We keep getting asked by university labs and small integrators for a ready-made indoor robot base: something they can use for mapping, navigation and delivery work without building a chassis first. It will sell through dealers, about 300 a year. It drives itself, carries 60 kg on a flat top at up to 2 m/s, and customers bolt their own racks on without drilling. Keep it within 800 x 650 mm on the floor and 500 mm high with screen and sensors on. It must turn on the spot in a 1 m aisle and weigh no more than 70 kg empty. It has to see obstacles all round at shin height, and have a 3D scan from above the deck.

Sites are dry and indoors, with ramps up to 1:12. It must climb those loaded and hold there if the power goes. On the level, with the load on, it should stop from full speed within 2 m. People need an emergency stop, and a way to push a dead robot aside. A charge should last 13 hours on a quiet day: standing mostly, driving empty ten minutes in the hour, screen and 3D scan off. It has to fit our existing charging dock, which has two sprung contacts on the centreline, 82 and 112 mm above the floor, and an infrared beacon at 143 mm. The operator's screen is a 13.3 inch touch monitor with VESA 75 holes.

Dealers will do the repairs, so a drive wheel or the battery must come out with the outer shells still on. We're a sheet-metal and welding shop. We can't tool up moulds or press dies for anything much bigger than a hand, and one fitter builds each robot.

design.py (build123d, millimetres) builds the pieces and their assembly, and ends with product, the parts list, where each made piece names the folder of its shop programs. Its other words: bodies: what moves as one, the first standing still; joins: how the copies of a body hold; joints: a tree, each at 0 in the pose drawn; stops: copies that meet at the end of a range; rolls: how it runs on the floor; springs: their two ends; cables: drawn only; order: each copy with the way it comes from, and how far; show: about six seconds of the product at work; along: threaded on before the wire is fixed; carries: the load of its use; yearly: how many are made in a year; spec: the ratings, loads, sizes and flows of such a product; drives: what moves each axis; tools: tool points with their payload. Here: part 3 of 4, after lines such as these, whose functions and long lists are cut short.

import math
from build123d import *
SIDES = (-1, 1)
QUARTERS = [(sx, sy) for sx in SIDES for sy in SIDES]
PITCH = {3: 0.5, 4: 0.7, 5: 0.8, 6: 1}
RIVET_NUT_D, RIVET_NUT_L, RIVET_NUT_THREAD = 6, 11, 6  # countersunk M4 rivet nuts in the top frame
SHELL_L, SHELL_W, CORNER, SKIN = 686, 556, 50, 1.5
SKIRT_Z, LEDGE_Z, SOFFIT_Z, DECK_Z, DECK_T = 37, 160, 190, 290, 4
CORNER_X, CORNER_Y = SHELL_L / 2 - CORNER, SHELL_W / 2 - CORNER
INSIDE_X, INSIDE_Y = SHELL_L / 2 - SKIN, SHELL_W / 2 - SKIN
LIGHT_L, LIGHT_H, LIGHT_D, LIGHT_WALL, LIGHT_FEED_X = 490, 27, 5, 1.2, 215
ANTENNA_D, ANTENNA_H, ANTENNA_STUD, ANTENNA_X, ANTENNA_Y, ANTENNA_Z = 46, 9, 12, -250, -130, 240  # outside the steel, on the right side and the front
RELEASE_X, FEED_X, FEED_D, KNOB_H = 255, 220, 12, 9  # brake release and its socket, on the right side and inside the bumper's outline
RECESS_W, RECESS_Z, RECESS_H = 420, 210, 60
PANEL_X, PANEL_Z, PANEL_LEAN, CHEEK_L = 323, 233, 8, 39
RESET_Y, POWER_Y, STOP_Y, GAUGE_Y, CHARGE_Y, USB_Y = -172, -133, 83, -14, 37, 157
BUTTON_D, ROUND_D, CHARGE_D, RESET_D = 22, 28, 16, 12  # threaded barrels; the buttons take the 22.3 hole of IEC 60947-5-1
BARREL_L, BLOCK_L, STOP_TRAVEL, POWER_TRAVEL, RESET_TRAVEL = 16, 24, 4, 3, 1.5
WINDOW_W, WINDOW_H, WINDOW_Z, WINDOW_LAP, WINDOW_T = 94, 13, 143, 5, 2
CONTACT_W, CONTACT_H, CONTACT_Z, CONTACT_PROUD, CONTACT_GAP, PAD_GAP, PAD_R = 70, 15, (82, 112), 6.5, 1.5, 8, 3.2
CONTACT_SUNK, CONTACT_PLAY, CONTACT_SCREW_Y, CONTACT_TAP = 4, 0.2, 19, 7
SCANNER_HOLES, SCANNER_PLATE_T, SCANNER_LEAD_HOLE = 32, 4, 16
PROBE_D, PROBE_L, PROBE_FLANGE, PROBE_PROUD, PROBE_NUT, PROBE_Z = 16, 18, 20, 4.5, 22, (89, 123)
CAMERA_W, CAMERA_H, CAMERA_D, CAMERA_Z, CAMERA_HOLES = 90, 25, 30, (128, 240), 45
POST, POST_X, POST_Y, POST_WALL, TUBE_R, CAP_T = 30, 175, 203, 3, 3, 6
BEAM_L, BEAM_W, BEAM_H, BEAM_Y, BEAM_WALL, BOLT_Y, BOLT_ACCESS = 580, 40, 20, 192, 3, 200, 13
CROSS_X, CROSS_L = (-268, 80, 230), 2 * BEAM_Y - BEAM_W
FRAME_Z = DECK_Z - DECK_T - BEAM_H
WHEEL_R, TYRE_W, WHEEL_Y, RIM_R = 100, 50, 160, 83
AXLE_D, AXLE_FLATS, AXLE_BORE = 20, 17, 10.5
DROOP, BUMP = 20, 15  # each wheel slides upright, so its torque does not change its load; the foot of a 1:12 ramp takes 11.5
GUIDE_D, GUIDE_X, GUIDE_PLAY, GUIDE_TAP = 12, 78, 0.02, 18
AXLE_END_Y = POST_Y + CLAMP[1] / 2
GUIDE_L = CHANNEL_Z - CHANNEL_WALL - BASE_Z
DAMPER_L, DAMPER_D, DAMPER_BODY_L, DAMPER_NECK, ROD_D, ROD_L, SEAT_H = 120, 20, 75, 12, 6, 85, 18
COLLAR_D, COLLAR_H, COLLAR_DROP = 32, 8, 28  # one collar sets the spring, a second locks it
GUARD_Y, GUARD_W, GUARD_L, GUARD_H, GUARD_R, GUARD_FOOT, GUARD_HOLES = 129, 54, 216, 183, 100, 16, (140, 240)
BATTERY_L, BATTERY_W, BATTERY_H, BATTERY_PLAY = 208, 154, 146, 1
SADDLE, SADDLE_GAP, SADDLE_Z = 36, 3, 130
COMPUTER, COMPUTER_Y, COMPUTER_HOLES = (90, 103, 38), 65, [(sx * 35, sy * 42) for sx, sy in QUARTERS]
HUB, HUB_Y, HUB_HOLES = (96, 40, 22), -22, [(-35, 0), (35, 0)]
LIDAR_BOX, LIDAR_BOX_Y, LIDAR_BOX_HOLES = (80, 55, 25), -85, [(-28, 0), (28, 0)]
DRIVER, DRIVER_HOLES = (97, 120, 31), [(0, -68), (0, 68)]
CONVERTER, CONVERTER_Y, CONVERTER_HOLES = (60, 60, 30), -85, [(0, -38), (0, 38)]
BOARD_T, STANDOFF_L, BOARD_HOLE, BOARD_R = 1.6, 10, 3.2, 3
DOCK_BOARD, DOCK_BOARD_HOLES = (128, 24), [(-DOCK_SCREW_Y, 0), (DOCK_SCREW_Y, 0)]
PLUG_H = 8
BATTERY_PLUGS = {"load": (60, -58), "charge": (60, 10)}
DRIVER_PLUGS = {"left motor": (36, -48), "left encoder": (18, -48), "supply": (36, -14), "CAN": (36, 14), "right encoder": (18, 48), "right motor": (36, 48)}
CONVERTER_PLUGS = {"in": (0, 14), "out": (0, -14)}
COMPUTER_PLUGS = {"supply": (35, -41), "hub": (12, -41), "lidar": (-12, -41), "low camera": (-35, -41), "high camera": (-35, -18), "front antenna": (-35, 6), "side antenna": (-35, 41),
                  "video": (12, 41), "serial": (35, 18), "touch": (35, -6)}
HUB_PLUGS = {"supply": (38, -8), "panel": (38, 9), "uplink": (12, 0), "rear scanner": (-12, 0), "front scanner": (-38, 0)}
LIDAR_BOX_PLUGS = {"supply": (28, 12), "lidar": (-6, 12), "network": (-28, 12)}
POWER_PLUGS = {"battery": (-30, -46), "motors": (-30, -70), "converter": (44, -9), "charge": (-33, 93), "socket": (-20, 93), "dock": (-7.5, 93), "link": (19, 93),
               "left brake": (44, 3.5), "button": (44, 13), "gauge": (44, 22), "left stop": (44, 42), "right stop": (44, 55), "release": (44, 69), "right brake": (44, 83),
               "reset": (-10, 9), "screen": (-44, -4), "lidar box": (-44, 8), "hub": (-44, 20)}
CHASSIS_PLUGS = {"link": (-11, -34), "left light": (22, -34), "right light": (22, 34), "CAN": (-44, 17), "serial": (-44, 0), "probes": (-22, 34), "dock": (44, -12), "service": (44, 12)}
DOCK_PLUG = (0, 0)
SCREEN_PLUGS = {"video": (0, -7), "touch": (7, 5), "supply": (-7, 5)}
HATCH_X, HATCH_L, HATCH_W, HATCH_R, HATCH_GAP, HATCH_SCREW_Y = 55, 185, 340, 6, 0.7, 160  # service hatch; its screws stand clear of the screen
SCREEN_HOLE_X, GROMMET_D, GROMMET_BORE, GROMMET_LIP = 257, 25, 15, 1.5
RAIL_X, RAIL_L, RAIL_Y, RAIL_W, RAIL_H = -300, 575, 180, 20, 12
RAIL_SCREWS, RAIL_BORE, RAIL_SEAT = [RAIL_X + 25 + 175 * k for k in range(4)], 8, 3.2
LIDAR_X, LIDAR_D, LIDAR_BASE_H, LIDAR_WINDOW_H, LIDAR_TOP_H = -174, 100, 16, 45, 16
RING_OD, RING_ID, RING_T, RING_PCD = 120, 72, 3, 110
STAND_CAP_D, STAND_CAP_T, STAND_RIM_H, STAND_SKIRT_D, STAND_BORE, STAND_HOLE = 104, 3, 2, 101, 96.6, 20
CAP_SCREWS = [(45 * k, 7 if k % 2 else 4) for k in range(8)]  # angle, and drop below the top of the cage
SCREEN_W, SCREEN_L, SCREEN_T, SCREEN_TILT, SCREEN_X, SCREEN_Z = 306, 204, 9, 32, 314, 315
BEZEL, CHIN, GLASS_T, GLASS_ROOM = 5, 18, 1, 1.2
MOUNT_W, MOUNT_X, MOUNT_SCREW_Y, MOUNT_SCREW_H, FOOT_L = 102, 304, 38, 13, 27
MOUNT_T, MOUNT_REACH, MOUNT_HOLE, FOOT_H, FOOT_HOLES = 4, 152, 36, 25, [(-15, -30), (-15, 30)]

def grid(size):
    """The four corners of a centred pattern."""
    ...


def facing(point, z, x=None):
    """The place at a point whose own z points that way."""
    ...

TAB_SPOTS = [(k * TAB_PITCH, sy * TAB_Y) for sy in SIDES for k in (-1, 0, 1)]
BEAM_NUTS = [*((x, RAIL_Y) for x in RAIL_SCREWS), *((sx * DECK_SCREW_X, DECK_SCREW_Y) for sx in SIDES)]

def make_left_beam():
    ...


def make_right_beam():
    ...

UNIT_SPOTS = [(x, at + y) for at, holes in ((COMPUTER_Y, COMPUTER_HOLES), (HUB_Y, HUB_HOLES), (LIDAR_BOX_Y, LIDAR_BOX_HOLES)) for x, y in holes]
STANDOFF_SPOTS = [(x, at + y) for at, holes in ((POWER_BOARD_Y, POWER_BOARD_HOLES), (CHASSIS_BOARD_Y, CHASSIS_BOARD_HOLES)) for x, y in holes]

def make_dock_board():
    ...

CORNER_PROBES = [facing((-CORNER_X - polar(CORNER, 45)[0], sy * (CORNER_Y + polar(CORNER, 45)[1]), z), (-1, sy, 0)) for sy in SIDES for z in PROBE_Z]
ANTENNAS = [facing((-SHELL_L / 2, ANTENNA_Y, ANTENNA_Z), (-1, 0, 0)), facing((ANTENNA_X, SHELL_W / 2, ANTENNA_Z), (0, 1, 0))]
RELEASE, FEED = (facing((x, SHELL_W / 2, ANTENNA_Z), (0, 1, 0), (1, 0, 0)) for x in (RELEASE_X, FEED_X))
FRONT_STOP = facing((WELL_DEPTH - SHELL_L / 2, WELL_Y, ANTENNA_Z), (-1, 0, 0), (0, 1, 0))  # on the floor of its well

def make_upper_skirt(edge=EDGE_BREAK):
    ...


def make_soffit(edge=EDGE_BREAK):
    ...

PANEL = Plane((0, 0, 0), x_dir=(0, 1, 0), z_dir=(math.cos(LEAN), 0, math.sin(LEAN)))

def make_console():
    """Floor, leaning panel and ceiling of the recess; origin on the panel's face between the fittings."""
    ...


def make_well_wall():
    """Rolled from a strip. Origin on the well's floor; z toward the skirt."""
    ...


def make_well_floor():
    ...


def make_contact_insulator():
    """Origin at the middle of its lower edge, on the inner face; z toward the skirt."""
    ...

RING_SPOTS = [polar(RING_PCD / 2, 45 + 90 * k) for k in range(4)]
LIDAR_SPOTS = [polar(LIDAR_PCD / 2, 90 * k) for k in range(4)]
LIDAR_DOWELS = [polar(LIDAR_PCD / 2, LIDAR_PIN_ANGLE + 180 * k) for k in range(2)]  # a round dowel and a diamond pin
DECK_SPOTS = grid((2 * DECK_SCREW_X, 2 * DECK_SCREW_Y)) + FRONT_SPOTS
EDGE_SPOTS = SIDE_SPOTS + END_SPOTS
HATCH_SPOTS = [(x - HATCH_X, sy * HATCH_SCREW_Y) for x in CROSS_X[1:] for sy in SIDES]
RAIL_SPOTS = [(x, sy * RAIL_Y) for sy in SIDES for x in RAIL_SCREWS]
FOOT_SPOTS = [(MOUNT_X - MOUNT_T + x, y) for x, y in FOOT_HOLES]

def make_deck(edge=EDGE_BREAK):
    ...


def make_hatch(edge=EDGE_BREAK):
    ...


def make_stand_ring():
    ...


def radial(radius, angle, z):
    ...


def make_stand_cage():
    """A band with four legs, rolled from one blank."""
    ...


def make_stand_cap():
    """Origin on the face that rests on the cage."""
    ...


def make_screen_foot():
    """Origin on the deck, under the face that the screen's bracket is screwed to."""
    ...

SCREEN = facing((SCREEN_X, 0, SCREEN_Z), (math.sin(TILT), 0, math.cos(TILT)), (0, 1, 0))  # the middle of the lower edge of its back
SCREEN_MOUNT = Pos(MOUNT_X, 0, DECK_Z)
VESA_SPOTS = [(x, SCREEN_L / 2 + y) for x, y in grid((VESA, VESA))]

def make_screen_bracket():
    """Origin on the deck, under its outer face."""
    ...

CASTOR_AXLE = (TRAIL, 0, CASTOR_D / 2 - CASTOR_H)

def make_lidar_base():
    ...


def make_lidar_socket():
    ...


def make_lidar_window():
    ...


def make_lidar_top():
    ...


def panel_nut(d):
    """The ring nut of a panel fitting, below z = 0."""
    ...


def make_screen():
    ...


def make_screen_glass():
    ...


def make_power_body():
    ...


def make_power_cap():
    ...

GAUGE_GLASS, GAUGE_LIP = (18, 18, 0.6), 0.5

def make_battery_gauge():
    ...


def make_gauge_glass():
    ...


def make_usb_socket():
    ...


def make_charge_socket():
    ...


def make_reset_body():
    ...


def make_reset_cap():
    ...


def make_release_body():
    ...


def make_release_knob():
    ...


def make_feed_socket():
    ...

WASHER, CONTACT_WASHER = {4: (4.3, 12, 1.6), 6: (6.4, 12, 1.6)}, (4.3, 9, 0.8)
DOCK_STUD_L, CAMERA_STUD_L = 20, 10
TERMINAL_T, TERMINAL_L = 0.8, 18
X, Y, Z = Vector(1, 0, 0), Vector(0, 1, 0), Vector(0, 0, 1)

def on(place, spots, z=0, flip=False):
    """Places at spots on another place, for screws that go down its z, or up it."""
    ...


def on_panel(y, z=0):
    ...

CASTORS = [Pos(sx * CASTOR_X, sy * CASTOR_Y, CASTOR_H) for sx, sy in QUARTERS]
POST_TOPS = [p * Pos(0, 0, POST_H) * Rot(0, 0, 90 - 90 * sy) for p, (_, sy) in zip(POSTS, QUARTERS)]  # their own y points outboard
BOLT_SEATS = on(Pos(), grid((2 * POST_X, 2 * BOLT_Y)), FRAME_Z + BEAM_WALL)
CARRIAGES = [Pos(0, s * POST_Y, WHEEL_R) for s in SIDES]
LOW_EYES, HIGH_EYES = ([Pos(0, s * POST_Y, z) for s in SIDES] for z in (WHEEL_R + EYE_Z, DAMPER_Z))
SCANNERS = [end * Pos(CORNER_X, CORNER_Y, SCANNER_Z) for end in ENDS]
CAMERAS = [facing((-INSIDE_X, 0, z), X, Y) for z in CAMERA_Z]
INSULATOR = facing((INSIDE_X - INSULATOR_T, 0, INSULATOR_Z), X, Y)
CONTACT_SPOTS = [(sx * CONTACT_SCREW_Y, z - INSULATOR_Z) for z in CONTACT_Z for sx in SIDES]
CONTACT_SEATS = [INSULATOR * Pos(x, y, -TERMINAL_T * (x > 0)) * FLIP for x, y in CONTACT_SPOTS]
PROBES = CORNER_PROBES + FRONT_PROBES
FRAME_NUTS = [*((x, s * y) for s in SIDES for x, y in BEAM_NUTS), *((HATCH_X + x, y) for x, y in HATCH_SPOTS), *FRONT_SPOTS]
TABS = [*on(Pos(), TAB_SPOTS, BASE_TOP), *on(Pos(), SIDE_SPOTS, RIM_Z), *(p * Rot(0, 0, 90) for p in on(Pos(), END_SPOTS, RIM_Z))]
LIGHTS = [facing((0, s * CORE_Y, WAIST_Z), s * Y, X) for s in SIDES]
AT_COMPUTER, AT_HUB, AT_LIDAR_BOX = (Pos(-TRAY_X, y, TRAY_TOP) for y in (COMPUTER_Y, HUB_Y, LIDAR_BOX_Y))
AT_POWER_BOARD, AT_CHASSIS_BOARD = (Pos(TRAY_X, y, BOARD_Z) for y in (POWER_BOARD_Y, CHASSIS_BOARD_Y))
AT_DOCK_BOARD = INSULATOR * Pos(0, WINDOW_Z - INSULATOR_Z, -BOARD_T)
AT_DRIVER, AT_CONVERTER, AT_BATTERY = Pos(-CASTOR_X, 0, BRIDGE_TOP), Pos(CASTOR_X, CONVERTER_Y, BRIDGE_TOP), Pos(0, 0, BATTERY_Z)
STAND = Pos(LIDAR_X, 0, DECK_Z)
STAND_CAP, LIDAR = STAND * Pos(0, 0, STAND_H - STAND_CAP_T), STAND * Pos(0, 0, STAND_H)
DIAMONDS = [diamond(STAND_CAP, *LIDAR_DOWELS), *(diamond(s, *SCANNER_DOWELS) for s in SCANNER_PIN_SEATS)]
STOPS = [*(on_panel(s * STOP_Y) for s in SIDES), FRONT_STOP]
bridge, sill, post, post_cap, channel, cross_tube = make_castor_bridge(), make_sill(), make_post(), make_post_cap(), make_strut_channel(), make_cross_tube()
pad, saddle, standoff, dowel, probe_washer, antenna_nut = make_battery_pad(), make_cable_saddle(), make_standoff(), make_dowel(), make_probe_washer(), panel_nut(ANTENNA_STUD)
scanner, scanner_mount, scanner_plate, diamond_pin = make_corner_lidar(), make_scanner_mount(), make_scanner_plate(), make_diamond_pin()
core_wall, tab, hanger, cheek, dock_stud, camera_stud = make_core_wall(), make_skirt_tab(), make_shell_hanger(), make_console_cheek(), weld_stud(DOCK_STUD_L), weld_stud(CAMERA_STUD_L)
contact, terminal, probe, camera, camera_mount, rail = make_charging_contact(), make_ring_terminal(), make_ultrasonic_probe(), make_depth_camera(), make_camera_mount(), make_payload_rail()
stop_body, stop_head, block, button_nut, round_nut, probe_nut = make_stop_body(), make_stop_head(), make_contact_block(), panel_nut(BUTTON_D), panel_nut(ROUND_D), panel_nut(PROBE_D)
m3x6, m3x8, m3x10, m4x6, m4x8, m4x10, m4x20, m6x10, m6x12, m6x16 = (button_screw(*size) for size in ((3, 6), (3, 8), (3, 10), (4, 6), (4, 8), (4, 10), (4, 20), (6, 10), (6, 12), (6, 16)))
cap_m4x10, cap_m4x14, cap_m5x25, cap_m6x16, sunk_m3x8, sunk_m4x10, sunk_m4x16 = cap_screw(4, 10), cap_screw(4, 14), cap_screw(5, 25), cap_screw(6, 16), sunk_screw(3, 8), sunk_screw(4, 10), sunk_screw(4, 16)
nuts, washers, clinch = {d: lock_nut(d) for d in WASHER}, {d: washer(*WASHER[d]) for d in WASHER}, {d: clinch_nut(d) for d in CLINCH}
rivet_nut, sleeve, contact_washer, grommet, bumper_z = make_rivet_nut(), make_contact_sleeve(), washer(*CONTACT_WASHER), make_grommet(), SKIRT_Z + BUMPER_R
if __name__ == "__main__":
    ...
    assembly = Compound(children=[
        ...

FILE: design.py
        INSULATOR * make_contact_insulator(),  # Contact insulator-1
        *[facing((INSIDE_X - CONTACT_SUNK, 0, z), Z, -Y) * contact for z in CONTACT_Z],  # Charging contact
        *[p * terminal for p in on(INSULATOR, CONTACT_SPOTS[1::2], 0, True)],  # Ring terminal
        *[p * sleeve for p in on(INSULATOR, CONTACT_SPOTS)],  # Contact sleeve
        *[p * contact_washer for p in CONTACT_SEATS],  # Contact washer
        *[p * Pos(0, 0, CONTACT_WASHER[2]) * cap_m4x14 for p in CONTACT_SEATS],  # Contact screw
        AT_DOCK_BOARD * make_dock_board(),  # Dock board-1
        *[p * m3x8 for p in on(AT_DOCK_BOARD, DOCK_BOARD_HOLES, 0, True)],  # Dock screw
        Pos(0, 0, SOFFIT_Z + SKIN) * make_upper_skirt(),  # Upper skirt-1
        Pos(0, 0, SOFFIT_Z) * make_soffit(),  # Soffit-1
        Pos(PANEL_X, 0, PANEL_Z) * make_console(),  # Console-1
        *[facing((INSIDE_X, s * RECESS_W / 2, RECESS_Z + RECESS_H / 2), (-1, s, 0), (-1, -s, 0)) * cheek for s in SIDES],  # Console cheek
        FRONT_STOP * make_well_wall(),  # Well wall-1
        FRONT_STOP * make_well_floor(),  # Well floor-1
        *[p * Pos(0, 0, CAP_T) * hanger for p in POST_TOPS],  # Shell hanger
        *[p * stop_body for p in STOPS],  # Stop body
        *[p * stop_head for p in STOPS],  # Stop head
        *[p * Pos(0, 0, -SKIN) * button_nut for p in STOPS],  # Stop nut
        *[p * Pos(0, 0, -BARREL_L) * block for p in STOPS],  # Stop contacts
        on_panel(POWER_Y) * make_power_body(),  # Power button body-1
        on_panel(POWER_Y) * make_power_cap(),  # Power button cap-1
        on_panel(POWER_Y, -SKIN) * button_nut,  # Power button nut-1
        on_panel(POWER_Y, -BARREL_L) * block,  # Power button contacts-1
        on_panel(GAUGE_Y) * make_battery_gauge(),  # Battery gauge-1
        on_panel(GAUGE_Y, 2 - GAUGE_LIP) * make_gauge_glass(),  # Gauge glass-1
        on_panel(GAUGE_Y, -SKIN) * round_nut,  # Gauge nut-1
        on_panel(USB_Y) * make_usb_socket(),  # USB socket-1
        on_panel(USB_Y, -SKIN) * round_nut,  # USB socket nut-1
        on_panel(CHARGE_Y) * make_charge_socket(),  # Charge socket-1
        on_panel(CHARGE_Y, -SKIN) * panel_nut(CHARGE_D),  # Charge socket nut-1
        on_panel(RESET_Y) * make_reset_body(),  # Reset button body-1
        on_panel(RESET_Y) * make_reset_cap(),  # Reset button cap-1
        on_panel(RESET_Y, -SKIN) * panel_nut(RESET_D),  # Reset button nut-1
        RELEASE * make_release_body(),  # Release switch body-1
        RELEASE * make_release_knob(),  # Release switch knob-1
        RELEASE * Pos(0, 0, -SKIN) * button_nut,  # Release switch nut-1
        RELEASE * Pos(0, 0, -BARREL_L) * block,  # Release switch contacts-1
        FEED * make_feed_socket(),  # Feed socket-1
        FEED * Pos(0, 0, -SKIN) * panel_nut(FEED_D),  # Feed socket nut-1
        Pos(0, -BEAM_Y, FRAME_Z + BEAM_H / 2) * make_left_beam(),  # Left beam-1
        Pos(0, BEAM_Y, FRAME_Z + BEAM_H / 2) * make_right_beam(),  # Right beam-1
        *[Pos(x, 0, FRAME_Z + BEAM_H / 2) * cross_tube for x in CROSS_X],  # Cross tube
        *[p * rivet_nut for p in on(Pos(), FRAME_NUTS, DECK_Z - DECK_T)],  # Rivet nut
        *[p * washers[6] for p in BOLT_SEATS],  # Frame washer
        *[p * Pos(0, 0, WASHER[6][2]) * cap_m6x16 for p in BOLT_SEATS],  # Frame bolt
        Pos(0, 0, DECK_Z - DECK_T) * make_deck(),  # Deck-1
        *[p * clinch[3] for p in on(STAND, RING_SPOTS, -DECK_T, True)],  # Stand nut

        *[p * clinch[4] for p in on(Pos(), FOOT_SPOTS, DECK_Z - DECK_T, True)],  # Foot nut
        Pos(HATCH_X, 0, DECK_Z - DECK_T) * make_hatch(),  # Hatch-1
        *[p * sunk_m4x16 for p in on(Pos(), DECK_SPOTS, DECK_Z) + on(Pos(HATCH_X, 0), HATCH_SPOTS, DECK_Z)],  # Deck screw
        *[p * sunk_m4x10 for p in on(Pos(), EDGE_SPOTS, DECK_Z)],  # Edge screw
        *[Pos(x, 0, DECK_Z) * grommet for x in (LIDAR_X, SCREEN_HOLE_X)],  # Grommet
        *[Pos(RAIL_X, s * RAIL_Y, DECK_Z) * rail for s in SIDES],  # Payload rail
        *[p * m4x20 for p in on(Pos(), RAIL_SPOTS, DECK_Z + RAIL_SEAT)],  # Rail screw
        STAND * make_stand_ring(),  # Stand ring-1
        STAND * Pos(0, 0, RING_T) * make_stand_cage(),  # Stand cage-1
        *[p * m3x10 for p in on(STAND, RING_SPOTS, RING_T)],  # Stand screw
        STAND_CAP * make_stand_cap(),  # Stand cap-1
        *[STAND_CAP * radial(STAND_SKIRT_D / 2, angle, -drop) * m3x6 for angle, drop in CAP_SCREWS],  # Cap screw
        STAND_CAP * Pos(*LIDAR_DOWELS[0]) * dowel,  # Lidar dowel-1
        *[p * diamond_pin for p in DIAMONDS],  # Diamond pin
        LIDAR * make_lidar_base(),  # Lidar base-1
        LIDAR * radial(LIDAR_D / 2, 0, LIDAR_BASE_H / 2) * make_lidar_socket(),  # Lidar socket-1
        LIDAR * Pos(0, 0, LIDAR_BASE_H) * make_lidar_window(),  # Lidar window-1
        LIDAR * Pos(0, 0, LIDAR_BASE_H + LIDAR_WINDOW_H) * make_lidar_top(),  # Lidar top-1
        *[p * m4x8 for p in on(STAND_CAP, LIDAR_SPOTS, 0, True)],  # Lidar screw
        SCREEN_MOUNT * Pos(-MOUNT_T, 0, 0) * make_screen_foot(),  # Screen foot-1
        *[p * m4x10 for p in on(Pos(), FOOT_SPOTS, DECK_Z + MOUNT_T)],  # Foot screw
        SCREEN_MOUNT * make_screen_bracket(),  # Screen bracket-1
        *[SCREEN_MOUNT * facing((0, s * MOUNT_SCREW_Y, MOUNT_SCREW_H), X) * m4x8 for s in SIDES],  # Bracket screw
        SCREEN * make_screen(),  # Screen-1
        SCREEN * Pos(0, CHIN, SCREEN_T) * make_screen_glass(),  # Screen glass-1
        *[p * m4x8 for p in on(SCREEN, VESA_SPOTS, -MOUNT_T, True)],  # Screen screw
    ])


# ---------------------------------------------------------------- harness

BEND = 4  # bend radius, in diameters
RED_LEAD, BLACK_LEAD, GREY_LEAD, BLUE_LEAD = "#b02020 rubber", "black rubber", "#c8c8cc rubber", "#2c58a8 rubber"
LANE_X, LANE_PITCH = 120, 11  # power runs through the left saddle, signals through the right
IN_AXLE = {"motor": (0, -2.15), "encoder": (0, 3.05), "brake": (-3.4, 1.3)}  # x and z of each lead in the axle's bore
LOOP_X, LOOP_Z, SADDLE_X = 90, 148, POST_X + POST / 2 + SADDLE / 2 + 2
IN_GROMMET = {"video": (3.5, 0), "touch": (-2.5, 3.5), "supply": (-2.5, -3.5)}


def port(place, x=0, y=0, z=0, way=1):
    """Where a lead leaves, and which way."""
    return (place * Pos(x, y, z)).position, Plane(place).z_dir * way


def ports(place, plugs, height):
    return {name: port(place, x, y, height) for name, (x, y) in plugs.items()}


def lead(d, finish, start, end, height=None, via=(), body=lambda p: "chassis"):
    """A cable between two ports. From an upright plug it rises to its height; corners without a z lie at that height."""
    def stub(point, way):
        return Vector(point.X, point.Y, height) if height and way.Z > 0.999 else point + way * (BEND * d + 2)
    corners = [start[0], stub(*start), *(Vector(*p) if len(p) == 3 else Vector(*p, height) for p in via), stub(*end), end[0]]
    through = [(corners[0], start[1])]
    for a, b, c in zip(corners, corners[1:], corners[2:]):
        u, v = (b - a).normalized(), (c - b).normalized()
        half, radius = math.radians(u.get_angle(v)) / 2, BEND * d
        if half > 0.01:
            reach = radius * math.tan(half)
            middle = [(b + (v - u).normalized() * radius * (1 / math.cos(half) - 1), (u + v).normalized())] * (half > 0.4)
            through += [(b - u * reach, u), *middle, (b + v * reach, v)]
    through.append((corners[-1], -end[1]))
    return {"d": d, "finish": finish, "through": [[body(p), [round(k, 2) for k in p], [round(k, 4) for k in way]] for p, way in through]}


def lane(side, column, row, before=(), after=(), start=LANE_X, end=-LANE_X):
    """Height and corners of a run from the rear to the front, through one of nine places in a saddle."""
    y = side * (GUARD_Y - 2 - SADDLE / 2 + column * LANE_PITCH)
    return SADDLE_Z + row * LANE_PITCH, [*before, (start, y), (end, y), *after]


def behind(y, depth):
    return port(on_panel(y), z=-depth, way=-1)


def hub_lead(hand, side, kind, d, finish, plug, height, last):
    """Out of the axle's bore, over the cable way, back on itself in a loop, and through the saddle on a post to its plug. The loop takes the wheel's travel, and lets it down clear of the base plate."""
    # Its in-line connector lies next to the axle, comes down the cable way with the wheel and is parted under the robot; it is not drawn
    (x, rise), way = IN_AXLE[kind], math.copysign(1, plug[0].X)
    z, out = WHEEL_R + rise, side * (AXLE_END_Y + BEND * d)
    loop = [(-way * LOOP_X, out, z), (-way * LOOP_X, out, LOOP_Z), (way * LOOP_X, out, LOOP_Z), (way * POST_X, out, z)]
    via = [(x, out, z), *loop, (way * SADDLE_X, out, z), (way * SADDLE_X, side * WHEEL_Y, z), last]
    return lead(d, finish, (Vector(x, side * WHEEL_Y, z), side * Y), plug, height, via, lambda p: f"{hand} carriage" if abs(p.X) < LOOP_X / 2 and p.Z < WHEEL_R + AXLE_D else "chassis")


def screen_lead(kind, d, finish, plug, height, via):
    """From the screen's back, down through the grommet behind the hatch."""
    (u, v), (x, y) = SCREEN_PLUGS[kind], IN_GROMMET[kind]
    return lead(d, finish, port(SCREEN, u, SCREEN_L / 2 + v, -PLUG_H, -1), plug, height, [*((SCREEN_HOLE_X + x, y, z) for z in (DECK_Z + 25, DECK_Z - 40)), *via])


battery, driver, converter = ports(AT_BATTERY, BATTERY_PLUGS, BATTERY_H + PLUG_H), ports(AT_DRIVER, DRIVER_PLUGS, DRIVER[2] + PLUG_H), ports(AT_CONVERTER, CONVERTER_PLUGS, CONVERTER[2] + PLUG_H)
computer, hub, lidar_box = ports(AT_COMPUTER, COMPUTER_PLUGS, COMPUTER[2] + PLUG_H), ports(AT_HUB, HUB_PLUGS, HUB[2] + PLUG_H), ports(AT_LIDAR_BOX, LIDAR_BOX_PLUGS, LIDAR_BOX[2] + PLUG_H)
power, control = ports(AT_POWER_BOARD, POWER_PLUGS, BOARD_T), ports(AT_CHASSIS_BOARD, CHASSIS_PLUGS, BOARD_T)
probe_in, probe_out = ([(port(p, z=-PROBE_L)[0] + Z * rise, -Plane(p).z_dir) for p in PROBES] for rise in (3, -3))
lugs = [(port(INSULATOR, x + TERMINAL_L, y, -2.5)[0], Y) for x, y in CONTACT_SPOTS[1::2]]
dock_minus, dock_plus = ((power["dock"][0] + X * dx, Z) for dx in (-2, 2))  # J6, pins 1 and 2; the upper contact is the plus
scanner_plugs, camera_plugs = [port(s, z=-6, way=-1) for s in SCANNERS], [port(c, z=CAMERA_D + PLUG_H) for c in CAMERAS]
antenna_leads = [port(a, z=-BARREL_L, way=-1) for a in ANTENNAS]
release_pins = [(power["release"][0] + Y * dy, Z) for dy in (3.5, 0)]  # J18: the switch's four cores go to pins 1, 4 and 3, 6, the feed socket's two to pins 2, 5
light_leads = [port(p, LIGHT_FEED_X, way=-1) for p in LIGHTS]

# Rails
#   24 V 20 A   battery, 20 A fuse, main relay K1 (its coil through the power button); feeds all below
#   24 V 16 A   motor rail behind relays K2 and K4 in series; relay K6 and a resistor, across K4, precharge the driver; 2 x 4 mm2, XT60
#   24 V 1 A    stop loop: 2 A fuse, all three stop buttons, the release switch, and latch K5, which only the reset button closes; feeds the coils of K2, K4 and K6, and both brakes
#   24 V 1 A    brake release: from the battery ahead of the main fuse, by a 2 A fuse of its own, or from the feed socket if the pack is flat; each behind a diode
#   19 V 5 A    bought converter behind a 5 A fuse: computer, and by USB both cameras
#   12 V 2.5 A  power board U1: USB hub and corner lidars, lights, and behind a switch each the 3D lidar and the screen; all off on the dock
#   5 V 1 A     power board U2: chassis board and probes; its 3.3 V feeds the dock board
#   charge 3 A  panel socket or rear contacts, each behind a diode, so both are dead to the touch and charge a robot that is off;
#               5 A fuse; the pack's own charge plug, whose minus stays apart from ground
# Motors and sensors
#   each hub motor      channel of the dual driver; 3 x 1.5 mm2 phase cable, 18 A peak; together they are held to 16 A from the rail
#   each brake          power board J16 and J17, 0.4 A to release; a stop button or loss of power applies it, and it holds on 1:12
#   release switch      power board J18; while held, opens the stop loop and frees both brakes by relay K7, with the robot off or a stop pressed, so that it can be pushed
#   each encoder        its motor's channel, with Halls and thermistor; 9-core cable
#   driver              CAN from the chassis board, which has a serial link to the computer
#   stop buttons        power board J9 and J10, the front one in series with the right one; reset J14; the chassis board reads the loop and the far side of K2 and K4, and can drop them
#   screen              HDMI and USB touch from the computer, 12 V from power board J15
#   six probes          one RS485 chain from the chassis board, with a TVS array at its socket
#   infrared receivers  dock board to chassis board
#   3D lidar            lidar box, then Ethernet to the computer; corner lidars by the USB hub; cameras by USB 3
# Two sockets on the boards take the same plug only where a swap does no harm: the two brakes, the two stops, the two lights, the two switched 12 V loads.
# The hub feeds the corner lidars, so its plug fits no switched socket.
CABLES = [
    lead(8, RED_LEAD, battery["load"], power["battery"], 236),
    lead(5, RED_LEAD, battery["charge"], power["charge"], 226),
    lead(8, RED_LEAD, power["motors"], driver["supply"], *lane(-1, 0, 1, after=[(-150, -80, 150), (-200, -35, 150)], start=80)),
    lead(5, RED_LEAD, power["converter"], converter["in"], 135),
    lead(4, RED_LEAD, converter["out"], computer["supply"], *lane(-1, 1, 0, [(140, -130)])),
    lead(4, RED_LEAD, power["lidar box"], lidar_box["supply"], *lane(-1, 0, -1, [(126, -75), (120, -109)], start=80)),
    lead(4, RED_LEAD, power["hub"], hub["supply"], *lane(-1, -1, -1, [(114, -60), (112, -98)], start=80)),
    lead(5, GREY_LEAD, power["link"], control["link"], 105),
    lead(5, RED_LEAD, behind(CHARGE_Y, BARREL_L), power["socket"], 170),
    lead(2.5, BLACK_LEAD, lugs[0], dock_minus, 118, [(240, 40)]),
    lead(2.5, RED_LEAD, lugs[1], dock_plus, 112),
    lead(3.5, BLACK_LEAD, behind(POWER_Y, BARREL_L + BLOCK_L), power["button"], 160),
    lead(3, BLACK_LEAD, behind(RESET_Y, BARREL_L), power["reset"], 175),
    lead(3.5, BLACK_LEAD, behind(-STOP_Y, BARREL_L + BLOCK_L), power["left stop"], 165),
    lead(3.5, BLACK_LEAD, behind(STOP_Y, BARREL_L + BLOCK_L), power["right stop"], 160),
    lead(3.5, BLACK_LEAD, behind(STOP_Y + 7, BARREL_L + BLOCK_L), port(FRONT_STOP, z=-BARREL_L - BLOCK_L, way=-1), 195, [(272, 115), (265, 200), (215, 257), (-240, 257)]),  # lies on the soffit
    lead(3, BLACK_LEAD, behind(GAUGE_Y, BARREL_L + 8), power["gauge"], 190),
    lead(4, BLACK_LEAD, port(RELEASE, z=-BARREL_L - BLOCK_L, way=-1), release_pins[0], 205, [(RELEASE_X, 150, ANTENNA_Z)]),
    lead(3, RED_LEAD, port(FEED, z=-BARREL_L, way=-1), release_pins[1], 215, [(FEED_X, 150, ANTENNA_Z)]),
    *(cable for hand, s in zip(("left", "right"), SIDES) for cable in (
        hub_lead(hand, s, "motor", 6, BLACK_LEAD, driver[f"{hand} motor"], 140, (-241, s * 84)),
        hub_lead(hand, s, "encoder", 4, GREY_LEAD, driver[f"{hand} encoder"], 152, (-259, s * 84)),
        hub_lead(hand, s, "brake", 2.5, RED_LEAD, power[f"{hand} brake"], 100, (225, s * 100)))),
    lead(3.5, BLUE_LEAD, control["CAN"], driver["CAN"], *lane(1, 1, 0, after=[(-220, 120)], start=90)),
    lead(3.5, BLUE_LEAD, control["serial"], computer["serial"], *lane(1, -1, 0, start=100, end=-90)),
    lead(3, BLUE_LEAD, control["probes"], probe_in[3], *lane(1, 1, 1, after=[(-270, 130)])),
    *(lead(3, BLUE_LEAD, a, b) for a, b in ((probe_out[3], probe_in[2]), (probe_out[2], probe_out[5]), (probe_in[5], probe_in[4]), (probe_out[4], probe_out[0]), (probe_in[0], probe_out[1]))),
    lead(3, BLACK_LEAD, light_leads[0], control["left light"], 150),
    lead(3, BLACK_LEAD, light_leads[1], control["right light"], 175),
    lead(4, GREY_LEAD, port(AT_DOCK_BOARD, *DOCK_PLUG, way=-1), control["dock"], WINDOW_Z),
    lead(4, BLACK_LEAD, behind(USB_Y, BARREL_L + 8), hub["panel"], *lane(1, -1, -1, [(240, 80, 200), (160, 98)])),
    screen_lead("video", 5, BLACK_LEAD, computer["video"], *lane(1, 0, 1, [(160, 109)], start=100)),
    screen_lead("touch", 4, BLACK_LEAD, computer["touch"], *lane(1, -1, 1, [(150, 98)])),
    screen_lead("supply", 3, RED_LEAD, power["screen"], 200, []),
    lead(5, GREY_LEAD, port(LIDAR, z=-5, way=-1), lidar_box["lidar"], 170, [(LIDAR_X, 0, 240)]),
    lead(5, BLUE_LEAD, lidar_box["network"], computer["lidar"], 132),
    lead(3.5, BLACK_LEAD, scanner_plugs[0], hub["front scanner"], 127, [(-CORNER_X, -150), (-218, -75)]),
    lead(3.5, BLACK_LEAD, scanner_plugs[1], hub["rear scanner"], *lane(1, 0, -1, [(CORNER_X, 150), (200, 109)], [(-150, 92)])),
    lead(4, BLACK_LEAD, camera_plugs[0], computer["low camera"], CAMERA_Z[0], [(-250, 0)]),
    lead(4, BLACK_LEAD, camera_plugs[1], computer["high camera"], 190),
    lead(4, BLACK_LEAD, hub["uplink"], computer["hub"], 128),
    lead(2.8, BLACK_LEAD, antenna_leads[0], computer["front antenna"], 200),
    lead(2.8, BLACK_LEAD, antenna_leads[1], computer["side antenna"], 200, [(ANTENNA_X, 190, ANTENNA_Z)]),
]

# ---------------------------------------------------------------- product


def each(name, *numbers):
    """Copies by their numbers; one number n stands for 1 to n."""
    return [f"{name}-{k}" for k in (range(1, numbers[0] + 1) if len(numbers) == 1 else range(numbers[0], numbers[1] + 1))]


def made(name, material, finish, **more):
    return {name: {"folder": name.lower().replace(" ", "_"), "material": material, "finish": finish, **more}}


def unit(sold_as, *parts):
    """The parts of one bought unit: name, material, finish, grams, and any threads."""
    return {name: {"bought": sold_as, "material": material, "finish": finish, "grams": grams, **({"threads": threads} if threads else {})} for name, material, finish, grams, *threads in parts}


def standard(code, *names, **more):
    return {name: {"bought": code, **more} for name in names}


def thread(male, d, pitch, z0, z1, x=0, y=0):
    return {"male": male, "d": d, "pitch": pitch, "from": [x, y, z0], "to": [x, y, z1]}


def tapped(d, spots, z0, z1):
    return [thread(False, d, PITCH[d], z0, z1, x, y) for x, y in spots]


def barrel(d):
    return thread(True, d, 1, -BARREL_L, 0)


def nut_of(name, d):
    return name, "PA6", "black plastic", 3, thread(False, d, 1, -4, 0)


def put(copies, way=Z, travel=60):
    return {"put": [copies] if isinstance(copies, str) else copies, "from": list(way), "travel": travel}


def first(*copies):
    return {"put": list(copies)}


def group(name, *steps):
    return {"group": name, "steps": list(steps)}


def axis_of(place):
    return Plane(place).z_dir


STEEL, MILD, ALLOY, SHEET_ALLOY = "steel DC01", "mild steel S235", "aluminium 6061-T6", "aluminium 5052-H32"
WHITE, BLACK, DARK, RUBBER = "#f2f2f4 paint", "#1c1c1e paint", "#2c2e32 paint", "#3a3a3c rubber"
HANDS = {"left": 1, "right": 2}
CASTOR_NAMES = ["front left", "front right", "rear left", "rear right"]
PANEL_OUT = PANEL.z_dir

PIECES = {
    **made("Base plate", MILD, DARK), **made("Castor bridge", MILD, DARK), **made("Sill", MILD, DARK), **made("Post", MILD, DARK), **made("Post cap", MILD, DARK),
    **made("Strut channel", MILD, DARK), **made("Scanner mount", MILD, DARK), **made("Left beam", MILD, DARK), **made("Right beam", MILD, DARK), **made("Cross tube", MILD, DARK),
    **made("Carriage", ALLOY, "aluminium"), **made("Axle clamp", ALLOY, "aluminium"), **made("Spring", "spring steel", "#c0281e paint"),
    **made("Spring collar", ALLOY, "aluminium", threads=[thread(False, DAMPER_D, 1, 0, COLLAR_H)]),
    **made("Guard wall", SHEET_ALLOY, "aluminium"), **made("Guard arch", SHEET_ALLOY, "aluminium"),
    **made("Battery cradle", STEEL, "zinc steel"), **made("Battery strap", STEEL, "zinc steel"), **made("Battery pad", "foam", "black"),
    **made("Computer tray", SHEET_ALLOY, "aluminium"), **made("Board tray", SHEET_ALLOY, "aluminium"), **made("Scanner plate", SHEET_ALLOY, "aluminium"), **made("Camera mount", SHEET_ALLOY, "aluminium"),
    **made("Power board", "FR4", "green"), **made("Chassis board", "FR4", "green"), **made("Dock board", "FR4", "green"),
    **made("Lower skirt", STEEL, WHITE), **made("Ledge", STEEL, WHITE), **made("Core wall", STEEL, WHITE), **made("Skirt tab", MILD, WHITE),
    **made("Upper skirt", STEEL, WHITE), **made("Soffit", STEEL, WHITE), **made("Console", STEEL, WHITE), **made("Console cheek", STEEL, WHITE), **made("Well wall", STEEL, WHITE), **made("Well floor", STEEL, WHITE), **made("Shell hanger", MILD, WHITE),
    **made("Side bumper", "rubber EPDM", RUBBER), **made("End bumper", "rubber EPDM", RUBBER), **made("Bumper corner", "rubber EPDM", RUBBER),
    **made("Light diffuser", "PC", "#10c848 plastic"), **made("Dock window", "acrylic", "#08080a plastic"),
    **made("Charging contact", "brass C360", "nickel"), **made("Contact insulator", "acetal (POM)", "black plastic"),
    **made("Deck", SHEET_ALLOY, WHITE), **made("Hatch", SHEET_ALLOY, WHITE), **made("Payload rail", "aluminium 6063-T6", "aluminium"),
    **made("Stand ring", MILD, BLACK), **made("Stand cage", MILD, BLACK), **made("Stand cap", ALLOY, BLACK),
    **made("Screen foot", MILD, "#d4d4d8 paint"), **made("Screen bracket", MILD, "#d4d4d8 paint"),
    **unit("8 inch brushless hub servo motor, 24 V 180 W, 7 N m rated, 18 N m peak, 4096-pulse encoder, spring-applied brake 12 N m 10 W, IP65",
           ("Hub axle", "alloy steel 42CrMo4", "steel", 165), ("Hub stator", "electrical steel M270-35A", "copper", 1200), ("Hub encoder", "FR4", "green", 20),
           ("Brake magnet", MILD, "zinc steel", 470), ("Brake coil", "copper", "copper", 275), ("Brake armature", MILD, "steel", 170), ("Brake lining", "phenolic laminate", "#5a4a3a plastic", 16),
           ("Hub bearing inner", "bearing steel 100Cr6", "steel", 24), ("Hub bearing outer", "bearing steel 100Cr6", "steel", 45),
           ("Hub rotor", "aluminium A380", BLACK, 1100), ("Tyre", "rubber", "black rubber", 520)),
    **unit("swivel castor, top plate 60 x 60, 50 x 24 polyurethane, 80 kg",
           ("Castor plate", "zinc steel", "zinc steel", 86), ("Castor fork", "zinc steel", "zinc steel", 93), ("Castor wheel", "rubber", "black rubber", 45)),
    **unit("coil-over oil damper, 146 between eyes extended, 45 stroke, M20 x 1 body",
           ("Damper body", ALLOY, BLACK, 50, thread(True, DAMPER_D, 1, -DAMPER_NECK, -DAMPER_L / 2)), ("Damper rod", "steel C45", "chrome", 50), ("Bump stop", "rubber", "black rubber", 5)),
    **unit("rubber buffer 20 x 30, one M6 tapped hole", ("Droop buffer", "rubber", "black rubber", 15, *tapped(6, [(0, 0)], 0, 8))),
    **unit("linear shaft 12 g6 x 215, hardened, ground and chromed, one end tapped M6", ("Guide rod", "hardened shaft steel", "chrome", 186, *tapped(6, [(0, 0)], GUIDE_L, GUIDE_L - GUIDE_TAP))),
    **unit("linear ball bush LMH12UU, 12 x 21 x 30, oval flange, sealed", ("Ball bush", "bearing steel 100Cr6", "steel", 62)),
    **unit("shoulder screw 8 x 20, M6, ISO 7379, 12.9", *((name, "alloy steel 42CrMo4", "blackened steel", 15, thread(True, 6, 1, -2.6, -11)) for name in ("Low eye screw", "Eye screw"))),
    **unit("LiFePO4 battery pack 24 V 30 Ah, 20 A, metal case, with protection board and thermistor", ("Battery", "aluminium", "#27477a paint", 6100)),
    **unit("dual hub motor servo driver 24 V, 2 x 15 A, 30 A peak, CAN", ("Motor driver", "aluminium", BLACK, 430)),
    **unit("DC-DC converter 24 V to 19 V 5 A, fused", ("Converter", "aluminium", "aluminium", 220)),
    **unit("Jetson Orin computer 19 V 15 W, 256 GB, in a finned case", ("Computer", "aluminium", DARK, 480, *tapped(3, COMPUTER_HOLES, 0, 6))),
    **unit("powered USB 3 hub 12 V, 4 ports", ("USB hub", "aluminium", BLACK, 130, *tapped(3, HUB_HOLES, 0, 6))),
    **unit("lidar interface box 12 V, Ethernet", ("Lidar box", "aluminium", "aluminium", 120, *tapped(3, LIDAR_BOX_HOLES, 0, 6))),
    **unit("adhesive wire saddle 36 x 36", ("Cable saddle", "PA6", "white plastic", 4)),
    **unit("2D time-of-flight lidar 360 deg, 25 m, 5 V 2 W, USB", ("Corner lidar", "PC", "#303032 plastic", 200, *tapped(3, grid((SCANNER_HOLES,) * 2), 0, 7))),
    **unit("16-line 3D lidar 360 x 30 deg, 12 V 9 W, IP67",
           ("Lidar base", "aluminium", WHITE, 400, *tapped(4, LIDAR_SPOTS, 0, 7)), ("Lidar socket", "brass", "nickel", 8), ("Lidar window", "PC", "#12306e plastic", 500), ("Lidar top", "aluminium", WHITE, 135)),
    **unit("stereo depth camera 5 V 2 W, USB 3", ("Depth camera", "aluminium", "black plastic", 98, *tapped(3, [(sx * CAMERA_HOLES / 2, 0) for sx in SIDES], CAMERA_D, CAMERA_D - 6))),
    **unit("ultrasonic range sensor M16, 5 V, RS485", ("Ultrasonic probe", "ABS", "#e4e4e6 plastic", 12, barrel(PROBE_D)), nut_of("Probe nut", PROBE_D)),
    **unit("EPDM sealing washer 16 x 22 x 4", ("Probe washer", "rubber EPDM", "black rubber", 0.9)),
    **unit("13.3 inch touch monitor 12 V 7 W, mini HDMI, USB touch, VESA 75", ("Screen", "aluminium", BLACK, 560, *tapped(4, VESA_SPOTS, 0, 6)), ("Screen glass", "glass", "#1c86e0 plastic", 140)),
    **unit("emergency stop button 22 mm, flat 40 mm mushroom on a pale collar, twist release, 1 NC, 24 V 3 A",
           ("Stop body", "PA6", "#d8d8da plastic", 14, barrel(BUTTON_D)), ("Stop head", "PA6", "#c01c24 plastic", 14), nut_of("Stop nut", BUTTON_D), ("Stop contacts", "PA6", "grey plastic", 17)),
    **unit("industrial push button 22 mm, latching, 1 NO, 24 V 3 A",
           ("Power button body", "PA6", "#e8e8ea plastic", 16, barrel(BUTTON_D)), ("Power button cap", "PA6", "#c01c24 plastic", 5), nut_of("Power button nut", BUTTON_D), ("Power button contacts", "PA6", "grey plastic", 17)),
    **unit("round battery gauge 24 V, for a 28 mm hole", ("Battery gauge", "ABS", "#38383a plastic", 20, barrel(ROUND_D)), ("Gauge glass", "glass", "#b8b8b8 plastic", 1), nut_of("Gauge nut", ROUND_D)),
    **unit("round panel socket USB-A and USB-C, for a 28 mm hole", ("USB socket", "ABS", "#38383a plastic", 20, barrel(ROUND_D)), nut_of("USB socket nut", ROUND_D)),
    **unit("circular panel socket 16 mm, 3 pins, 7 A", ("Charge socket", "PA6", "#38383a plastic", 12, barrel(CHARGE_D)), nut_of("Charge socket nut", CHARGE_D)),
    **unit("push button 12 mm, momentary, 1 NO, 24 V 2 A",
           ("Reset button body", "PA6", "#38383a plastic", 4, barrel(RESET_D)), ("Reset button cap", "PA6", "#1c1c1e plastic", 0.3), nut_of("Reset button nut", RESET_D)),
    **unit("selector switch 22 mm, low knob, two positions, spring return, 1 NO + 1 NC, 24 V 3 A",
           ("Release switch body", "PA6", "#e8e8ea plastic", 14, barrel(BUTTON_D)), ("Release switch knob", "PA6", "#1c1c1e plastic", 3), nut_of("Release switch nut", BUTTON_D), ("Release switch contacts", "PA6", "grey plastic", 17)),
    **unit("DC panel socket 5.5 x 2.1, for a 12 mm hole, insulated, 30 V 3 A", ("Feed socket", "PA6", "#38383a plastic", 4, barrel(FEED_D)), nut_of("Feed socket nut", FEED_D)),
    **unit("addressable LED strip 12 V 2 W, 480 long, self-adhesive", ("LED strip", "FR4", "white plastic", 10)),
    **unit("screw-mount Wi-Fi puck antenna 46 x 9, M12 stud, for a metal panel, with coaxial lead", ("Antenna", "ABS", "#e4e4e6 plastic", 25, barrel(ANTENNA_STUD)), nut_of("Antenna nut", ANTENNA_STUD)),
    **unit("weld stud M4 x 20, ISO 13918 PT, steel 4.8, copper plated", ("Weld stud", MILD, "copper", 1.7, thread(True, 4, 0.7, 2, DOCK_STUD_L))),
    **unit("weld stud M4 x 10, ISO 13918 PT, steel 4.8, copper plated", ("Short weld stud", MILD, "copper", 0.9, thread(True, 4, 0.7, 2, CAMERA_STUD_L))),
    **unit("heavy washer DIN 7349 M4, 12 x 1.6", ("Stud washer", "zinc steel", "zinc steel", 1.2), ("Skirt washer", "zinc steel", "zinc steel", 1.2)),
    **unit("blind rivet nut M4, countersunk head, sheet 1.5-3.5, steel", ("Rivet nut", "zinc steel", "zinc steel", 1.4, *tapped(4, [(0, 0)], RIVET_NUT_THREAD - RIVET_NUT_L, -RIVET_NUT_L))),
    **unit("plain brass spacer M4 x 8, outside 6, nickel plated", ("Contact sleeve", "brass", "nickel", 0.9)),
    **unit("diamond locating pin, large head 3.96 x 3, press-fit shank 3 r6 x 3, hardened and ground", ("Diamond pin", "bearing steel 100Cr6", "steel", 0.4)),
    "Grommet": {"bought": "push-in rubber grommet, 20 mm hole, 4 mm panel, bore 15", "material": "rubber", "finish": "#c8c8cc rubber", "grams": 1.5},
    **unit("tinned tubular cable lug M4, 1.5 mm2", ("Ring terminal", "copper", "tin", 0.8)),
    # Screws without a lock nut go into metal with medium threadlocker.
    **standard("ISO7380 M3x6", "Unit screw", "Board screw", "Camera screw"), **standard("ISO7380 M3x6", "Cap screw", finish="zinc steel"),
    **standard("ISO7380 M3x8", "Mount screw", "Dock screw"), **standard("ISO10642 M3x8", "Scanner screw"),
    **standard("ISO7380 M3x10", "Stand screw", finish="blackened steel"),
    **standard("ISO7380 M4x6", "Cradle screw", "Guard screw", "Tray screw", "Bridge screw"),
    **standard("ISO7380 M4x8", "Strap screw", "Lidar screw", "Screen screw"), **standard("ISO7380 M4x8", "Bracket screw", finish="zinc steel"),
    **standard("ISO7380 M4x10", "Skirt screw", "Foot screw", finish="zinc steel"), **standard("ISO7380 M4x20", "Rail screw", finish="zinc steel"),
    **standard("ISO7380 M6x10", "Buffer screw"), **standard("ISO7380 M6x12", "Castor screw"), **standard("ISO7380 M6x16", "Rod screw"), **standard("ISO10642 M4x16", "Deck screw", finish="zinc steel"),
    **standard("ISO10642 M4x10", "Edge screw", finish="zinc steel"),
    **standard("ISO4762 M4x10", "Bush screw"), **standard("ISO4762 M4x14", "Contact screw"), **standard("ISO4762 M5x25", "Clamp screw"), **standard("ISO4762 M6x16", "Frame bolt"),
    **standard("ISO10511 M4", "Stud nut"), **standard("ISO7040 M6", "Eye nut"), **standard("ISO2338 4x6", "Scanner dowel", "Lidar dowel"),
    **standard("ISO7089 M4", "Contact washer"), **standard("ISO7089 M6", "Eye washer", "Frame washer"),
    **standard("CLINCH M3", "Stand nut"), **standard("CLINCH M4", "Foot nut", "Strap nut"), **standard("CLINCH M6", "Castor nut"), **standard("STANDOFF M3x10", "Standoff"),
}

BODIES, JOINTS, STOPS_AT, SPRINGS, DRIVES, JOINS, WHEEL_STEPS = {"chassis": ["Base plate-1"]}, [], [], [], [], [], []
for (hand, n), s in zip(HANDS.items(), SIDES):
    pair = lambda name: each(name, 2 * n - 1, 2 * n)
    fixed = [*(f"{name}-{n}" for name in ("Hub axle", "Hub stator", "Hub encoder", "Brake magnet", "Brake coil", "Brake armature")), *pair("Hub bearing inner")]
    turning = [f"Hub rotor-{n}", f"Brake lining-{n}", f"Tyre-{n}", *pair("Hub bearing outer")]
    clamp_screws, bushes, bush_screws = each("Clamp screw", 4 * n - 3, 4 * n), each("Ball bush", 4 * n - 3, 4 * n), each("Bush screw", 8 * n - 7, 8 * n)
    low_eye, high_eye = LOW_EYES[n - 1].position, HIGH_EYES[n - 1].position
    # The damper stands upright over the axle, so its eyes do not turn: its rod moves with the carriage.
    BODIES |= {f"{hand} carriage": [f"Carriage-{n}", *bushes, *bush_screws, f"Axle clamp-{n}", *clamp_screws, *fixed, f"Low eye screw-{n}", f"Eye washer-{n}", f"Eye nut-{n}", f"Damper rod-{n}", f"Bump stop-{n}", f"Spring-{n}"],
               f"{hand} wheel": turning}
    # On a flat floor the carriage stands at 0; below that the wheel follows a dip, under the castors' plane.
    JOINTS += [{"name": f"{hand} suspension", "type": "slide", "on": "chassis", "moves": f"{hand} carriage", "at": CARRIAGES[n - 1].position, "axis": [0, 0, 1], "range": [-DROOP, BUMP]},
               {"name": f"{hand} wheel", "type": "hinge", "on": f"{hand} carriage", "moves": f"{hand} wheel", "at": [0, s * WHEEL_Y, WHEEL_R], "axis": [0, -1, 0]}]
    STOPS_AT += [{"joint": f"{hand} suspension", "at": -DROOP, "between": [f"Carriage-{n}", f"Droop buffer-{2 * n}"]},
                 {"joint": f"{hand} suspension", "at": BUMP, "between": [f"Bump stop-{n}", f"Damper body-{n}"]}]
    SPRINGS += [{"copy": f"Spring-{n}", "from": [f"{hand} carriage", low_eye + Z * SEAT_H], "to": ["chassis", high_eye - Z * COLLAR_DROP]}]
    DRIVES += [{"joint": f"{hand} wheel", "by": [f"Hub stator-{n}", f"Hub rotor-{n}"], "rated": 7, "peak": 18, "speed": round(math.degrees(2000 / WHEEL_R)), "brake": True}]  # direct drive, 2 m/s
    JOINS += [*([f"Strut channel-{n}", f"Post-{k}", "weld"] for k in (n, n + 2)), [f"Scanner mount-{n}", f"Castor bridge-{n}", "weld"], [f"Guard arch-{n}", f"Guard wall-{n}", "weld"],
              [f"Sill-{n}", "Base plate-1", "weld"], *([f"Sill-{n}", b, "weld"] for b in [*each("Castor bridge", 2), f"Post-{n}", f"Post-{n + 2}"]),
              *([c, f"Scanner mount-{n}", "press"] for c in (f"Scanner dowel-{n}", f"Diamond pin-{n + 1}"))]
    # The wheel goes in last and from below, and comes out that way with the shells on.
    WHEEL_STEPS += [
        group(f"{hand} strut", first(f"Damper body-{n}", f"Damper rod-{n}", f"Bump stop-{n}"), put(f"Spring-{n}", Z, 120), *(put(c, Z, 50) for c in pair("Spring collar"))),
        {"put": [f"@{hand} strut"], "path": [[0, 0, -25], [0, s * 100, 0]]},
        put(f"Eye screw-{n}", s * Y, 40), put(f"Eye washer-{n + 2}", -s * Y, 15), put(f"Eye nut-{n + 2}", -s * Y, 15),
        group(f"{hand} slide", first(f"Carriage-{n}"), put(bushes[:2], -Z, 30), put(bush_screws[:4], -Z, 20), put(bushes[2:], Z, 30), put(bush_screws[4:], Z, 20)),
        {"put": [f"@{hand} slide"], "path": [[0, 0, 1 - DROOP], [0, s * 100, 0]]},
        put(pair("Guide rod"), -Z, 220), put(pair("Rod screw"), Z, 20),
        put(f"Low eye screw-{n}", -s * Y, 40), put(f"Eye washer-{n}", s * Y, 15), put(f"Eye nut-{n}", s * Y, 15),
        group(f"{hand} guard", first(f"Guard wall-{n}"), put(f"Guard arch-{n}", s * Y, 20)), {"put": [f"@{hand} guard"], "path": [[0, -s * 10, 0], [0, 0, 230]]},
        put([f"Guard screw-{n}", f"Guard screw-{n + 2}"], Z, 20), put(fixed + turning, -Z, 170), put(f"Axle clamp-{n}", -Z), put(clamp_screws, -Z, 30)]

for n, (name, castor) in enumerate(zip(CASTOR_NAMES, CASTORS), 1):
    BODIES |= {f"{name} fork": [f"Castor fork-{n}"], f"{name} castor": [f"Castor wheel-{n}"]}
    JOINTS += [{"name": f"{name} swivel", "type": "hinge", "on": "chassis", "moves": f"{name} fork", "at": castor.position, "axis": [0, 0, 1]},
               {"name": f"{name} castor", "type": "hinge", "on": f"{name} fork", "moves": f"{name} castor", "at": castor.position + Vector(CASTOR_AXLE), "axis": [0, -1, 0]}]
for name, head, body, y, travel in (("left stop", "Stop head-1", "Stop body-1", -STOP_Y, STOP_TRAVEL), ("right stop", "Stop head-2", "Stop body-2", STOP_Y, STOP_TRAVEL),
                                    ("power button", "Power button cap-1", "Power button body-1", POWER_Y, POWER_TRAVEL), ("reset button", "Reset button cap-1", "Reset button body-1", RESET_Y, RESET_TRAVEL)):
    BODIES[name] = [head]
    JOINTS += [{"name": name, "type": "slide", "on": "chassis", "moves": name, "at": on_panel(y).position, "axis": -PANEL_OUT, "range": [0, travel], "holds_by": [head, body]}]
BODIES["front stop"] = ["Stop head-3"]
JOINTS += [{"name": "front stop", "type": "slide", "on": "chassis", "moves": "front stop", "at": FRONT_STOP.position, "axis": X, "range": [0, STOP_TRAVEL], "holds_by": ["Stop head-3", "Stop body-3"]}]
BODIES["brake release"] = ["Release switch knob-1"]
JOINTS += [{"name": "brake release", "type": "hinge", "on": "chassis", "moves": "brake release", "at": RELEASE.position, "axis": -Y, "range": [0, 90], "holds_by": ["Release switch knob-1", "Release switch body-1"]}]
LOW_TABS, RIM_TABS = each("Skirt tab", len(TAB_SPOTS)), each("Skirt tab", len(TAB_SPOTS) + 1, len(TABS))
LIDAR_PINS = ["Lidar dowel-1", "Diamond pin-1"]

JOINS += [
    # Chassis and top frame: MIG fillets and stitches
    *([c, "Base plate-1", "weld"] for c in each("Castor bridge", 2) + each("Post", 4)),
    *([f"Post cap-{n}", f"Post-{n}", "weld"] for n in range(1, 5)),
    *([c, beam, "weld"] for c in each("Cross tube", 3) for beam in ("Left beam-1", "Right beam-1")),
    # Shells and lidar stand: TIG, ground flush where it shows; the studs by capacitor discharge
    *(["Lower skirt-1", c, "weld"] for c in ["Ledge-1", *LOW_TABS, *each("Weld stud", 2), *each("Short weld stud", 2)]),
    *([c, "Ledge-1", "weld"] for c in each("Core wall", 2)),
    *(["Upper skirt-1", c, "weld"] for c in ["Soffit-1", "Console-1", *RIM_TABS, *each("Shell hanger", 4), *each("Short weld stud", 3, 4)]),
    *([c, "Console-1", "weld"] for c in each("Console cheek", 2)),
    *([c, "Well wall-1", "weld"] for c in ("Well floor-1", "Upper skirt-1")),
    ["Stand cage-1", "Stand ring-1", "weld"],
    *([c, "Stand cap-1", "press"] for c in LIDAR_PINS),
    # Self-clinching nuts and standoffs
    *([c, f"Castor bridge-{1 + k // 8}", "press"] for k, c in enumerate(each("Castor nut", 16))),
    *([c, "Board tray-1", "press"] for c in each("Standoff", len(STANDOFF_SPOTS))),
    *([c, "Deck-1", "press"] for c in each("Stand nut", 4) + each("Foot nut", 2)),
    *([c, "Battery strap-1", "press"] for c in each("Strap nut", 4)),
    *([f"Rivet nut-{k}", tube, "crimp"] for k, tube in enumerate(["Left beam-1"] * len(BEAM_NUTS) + ["Right beam-1"] * len(BEAM_NUTS) + ["Cross tube-2"] * 2 + ["Cross tube-3"] * 2 + ["Cross tube-1"] * 2, 1)),
    *([c, "Deck-1", "snap"] for c in each("Grommet", 2)),
    # Glass, bumper, window and diffusers: elastic adhesive. Strips, pads and saddles are self-adhesive.
    ["Screen glass-1", "Screen-1", "glue"],
    *([c, "Lower skirt-1", "glue"] for c in [*each("Side bumper", 2), *each("End bumper", 2), *each("Bumper corner", 4), "Dock window-1"]),
    *([f"{name}-{n}", f"Core wall-{3 - n}", "glue"] for name in ("LED strip", "Light diffuser") for n in (1, 2)),
    *([c, "Battery cradle-1", "glue"] for c in each("Battery pad", 2)),
    ["Battery pad-3", "Battery strap-1", "glue"],
    *([c, seat, "glue"] for c, seat in zip(each("Cable saddle", 6), each("Guard wall", 2) + each("Post", 4))),
]


def camera_steps(n):
    studs = lambda name: each(name, 2 * n + 1, 2 * n + 2)
    return [group(f"camera {n}", first(f"Camera mount-{n}"), put(f"Depth camera-{n}", -X, 45), put(each("Camera screw", 2 * n - 1, 2 * n), X, 15)),
            put(f"@camera {n}", X), put(studs("Stud washer"), X, 25), put(studs("Stud nut"), X, 25)]


def probe_steps(n, place):
    behind = [f"Probe washer-{n}"] * (n <= len(CORNER_PROBES)) + [f"Probe nut-{n}"]
    return [put(f"Ultrasonic probe-{n}", axis_of(place), 30), *(put(c, -axis_of(place), 20) for c in behind)]


def fitting_steps(front, *behind, out=PANEL_OUT):
    return [put(front, out), *(put(c, -out, 30) for c in behind)]


# The castor nuts are clinched into the loose bridges, where the press reaches them; their threads are plugged for welding and coating.
# Each weldment is coated before anything else is fitted to it. The chassis stays on a stand until the battery is in; the harness is plugged in before the deck goes on.
ORDER = [
    *(group(f"bridge {n}", first(f"Castor bridge-{n}"), put(each("Castor nut", 8 * n - 7, 8 * n), Z, 100)) for n in (1, 2)),
    first("Base plate-1"), put("@bridge 1"), put("@bridge 2"), put(each("Post", 4)), put(each("Sill", 2)), put(each("Post cap", 4), Z, 20),
    put(each("Strut channel", 2), Z, 40), put(each("Scanner mount", 2), Z, 20), put(each("Scanner dowel", 2) + each("Diamond pin", 2, 3), Z, 15),
    *(put([f"Castor plate-{n}", f"Castor fork-{n}", f"Castor wheel-{n}"], -Z, 80) for n in range(1, 5)), put(each("Castor screw", 16), -Z, 70),
    put(each("Droop buffer", 4), Z, 30), put(each("Buffer screw", 4), -Z, 20),
    *WHEEL_STEPS,
    group("computer tray", first("Computer tray-1"), put(["Computer-1", "USB hub-1", "Lidar box-1"]), put(each("Unit screw", len(UNIT_SPOTS)), -Z, 25)),
    group("board tray", first("Board tray-1"), put(each("Standoff", len(STANDOFF_SPOTS)), -Z, 30), put(["Power board-1", "Chassis board-1"]), put(each("Board screw", len(STANDOFF_SPOTS)), Z, 20)),
    put("@computer tray", Z, 220), put("@board tray", Z, 220), put(each("Tray screw", 8), Z, 20),
    put(["Motor driver-1", "Converter-1"]), put(each("Bridge screw", 4), Z, 20),
    put(each("Cable saddle", 6), Z, 120),
    group("lower shell", first("Lower skirt-1"), put(each("Weld stud", 2), -X, 30), put(each("Short weld stud", 2), X, 30), put(LOW_TABS, -Z, 20), put("Ledge-1", Z, 20), put("Core wall-1", Z, 20), put("Core wall-2", Z, 20),
          *camera_steps(1), put("Dock window-1", -X, 20), *(step for n, p in enumerate(PROBES, 1) for step in probe_steps(n, p)),
          group("dock", first("Contact insulator-1"), put(each("Charging contact", 2), X, 20), put(each("Contact sleeve", 4), -X, 15), put(each("Ring terminal", 2), -X, 10),
                put(each("Contact washer", 4), -X, 10), put(each("Contact screw", 4), -X, 20), put("Dock board-1", -X, 20), put(each("Dock screw", 2), -X, 15)),
          put("@dock", -X), put(each("Stud washer", 2), -X, 20), put(each("Stud nut", 2), -X, 20),
          *(put(f"{name}-{n}", s * Y) for name in ("LED strip", "Light diffuser", "Side bumper") for n, s in zip((1, 2), SIDES)),
          *(put(f"End bumper-{n}", s * X, 20) for n, s in zip((1, 2), SIDES)), *(put(f"Bumper corner-{n}", (sx, sy, 0), 20) for n, (sx, sy) in enumerate(QUARTERS, 1))),
    put("@lower shell", Z, 260), put(each("Skirt washer", 6), -Z, 10), put(each("Skirt screw", 6), -Z, 20),
    *(step for n in (1, 2) for step in (group(f"scanner {n}", first(f"Scanner plate-{n}"), put(f"Corner lidar-{n}", Z, 20), put(each("Scanner screw", 4 * n - 3, 4 * n), -Z, 20)), put(f"@scanner {n}"))),
    put(each("Mount screw", 4), Z, 50),
    group("upper shell", first("Upper skirt-1"), put(each("Short weld stud", 3, 4), X, 30),
          group("recess", first("Console-1"), *(put(f"Console cheek-{n}", s * Y, 20) for n, s in zip((1, 2), SIDES))), put("@recess", -X, 40),
          group("well", first("Well floor-1"), put("Well wall-1", -X, 20)), put("@well", X, 40),
          put(each("Shell hanger", 4), Z, 50), put(RIM_TABS, Z, 20), put("Soffit-1", -Z, 20), *camera_steps(2),
          *(step for n, p in enumerate(ANTENNAS, 1) for step in (put(f"Antenna-{n}", axis_of(p), 30), put(f"Antenna nut-{n}", -axis_of(p), 20))),
          *(step for n, out in ((1, PANEL_OUT), (2, PANEL_OUT), (3, -X)) for step in fitting_steps([f"Stop body-{n}", f"Stop head-{n}"], f"Stop nut-{n}", f"Stop contacts-{n}", out=out)),
          *fitting_steps(["Power button body-1", "Power button cap-1"], "Power button nut-1", "Power button contacts-1"),
          *fitting_steps(["Reset button body-1", "Reset button cap-1"], "Reset button nut-1"),
          *fitting_steps(["Release switch body-1", "Release switch knob-1"], "Release switch nut-1", "Release switch contacts-1", out=Y), *fitting_steps("Feed socket-1", "Feed socket nut-1", out=Y),
          *fitting_steps(["Battery gauge-1", "Gauge glass-1"], "Gauge nut-1"),
          *(step for name in ("USB socket", "Charge socket") for step in fitting_steps(f"{name}-1", f"{name} nut-1"))),
    put("@upper shell", Z, 120),
    group("top frame", first("Left beam-1"), put(each("Cross tube", 3), Y, 20), put("Right beam-1", Y, 20), put(each("Rivet nut", len(FRAME_NUTS)), Z, 20)),
    put("@top frame"), put(each("Frame washer", 4), Z, 30), put(each("Frame bolt", 4), Z, 40),
    group("deck", first("Deck-1"), put(each("Stand nut", 4) + each("Foot nut", 2), -Z, 10)), put("@deck"),
    put(each("Deck screw", len(DECK_SPOTS)), Z, 20), put(each("Edge screw", len(EDGE_SPOTS)), Z, 20), put(each("Grommet", 2), Z, 15),
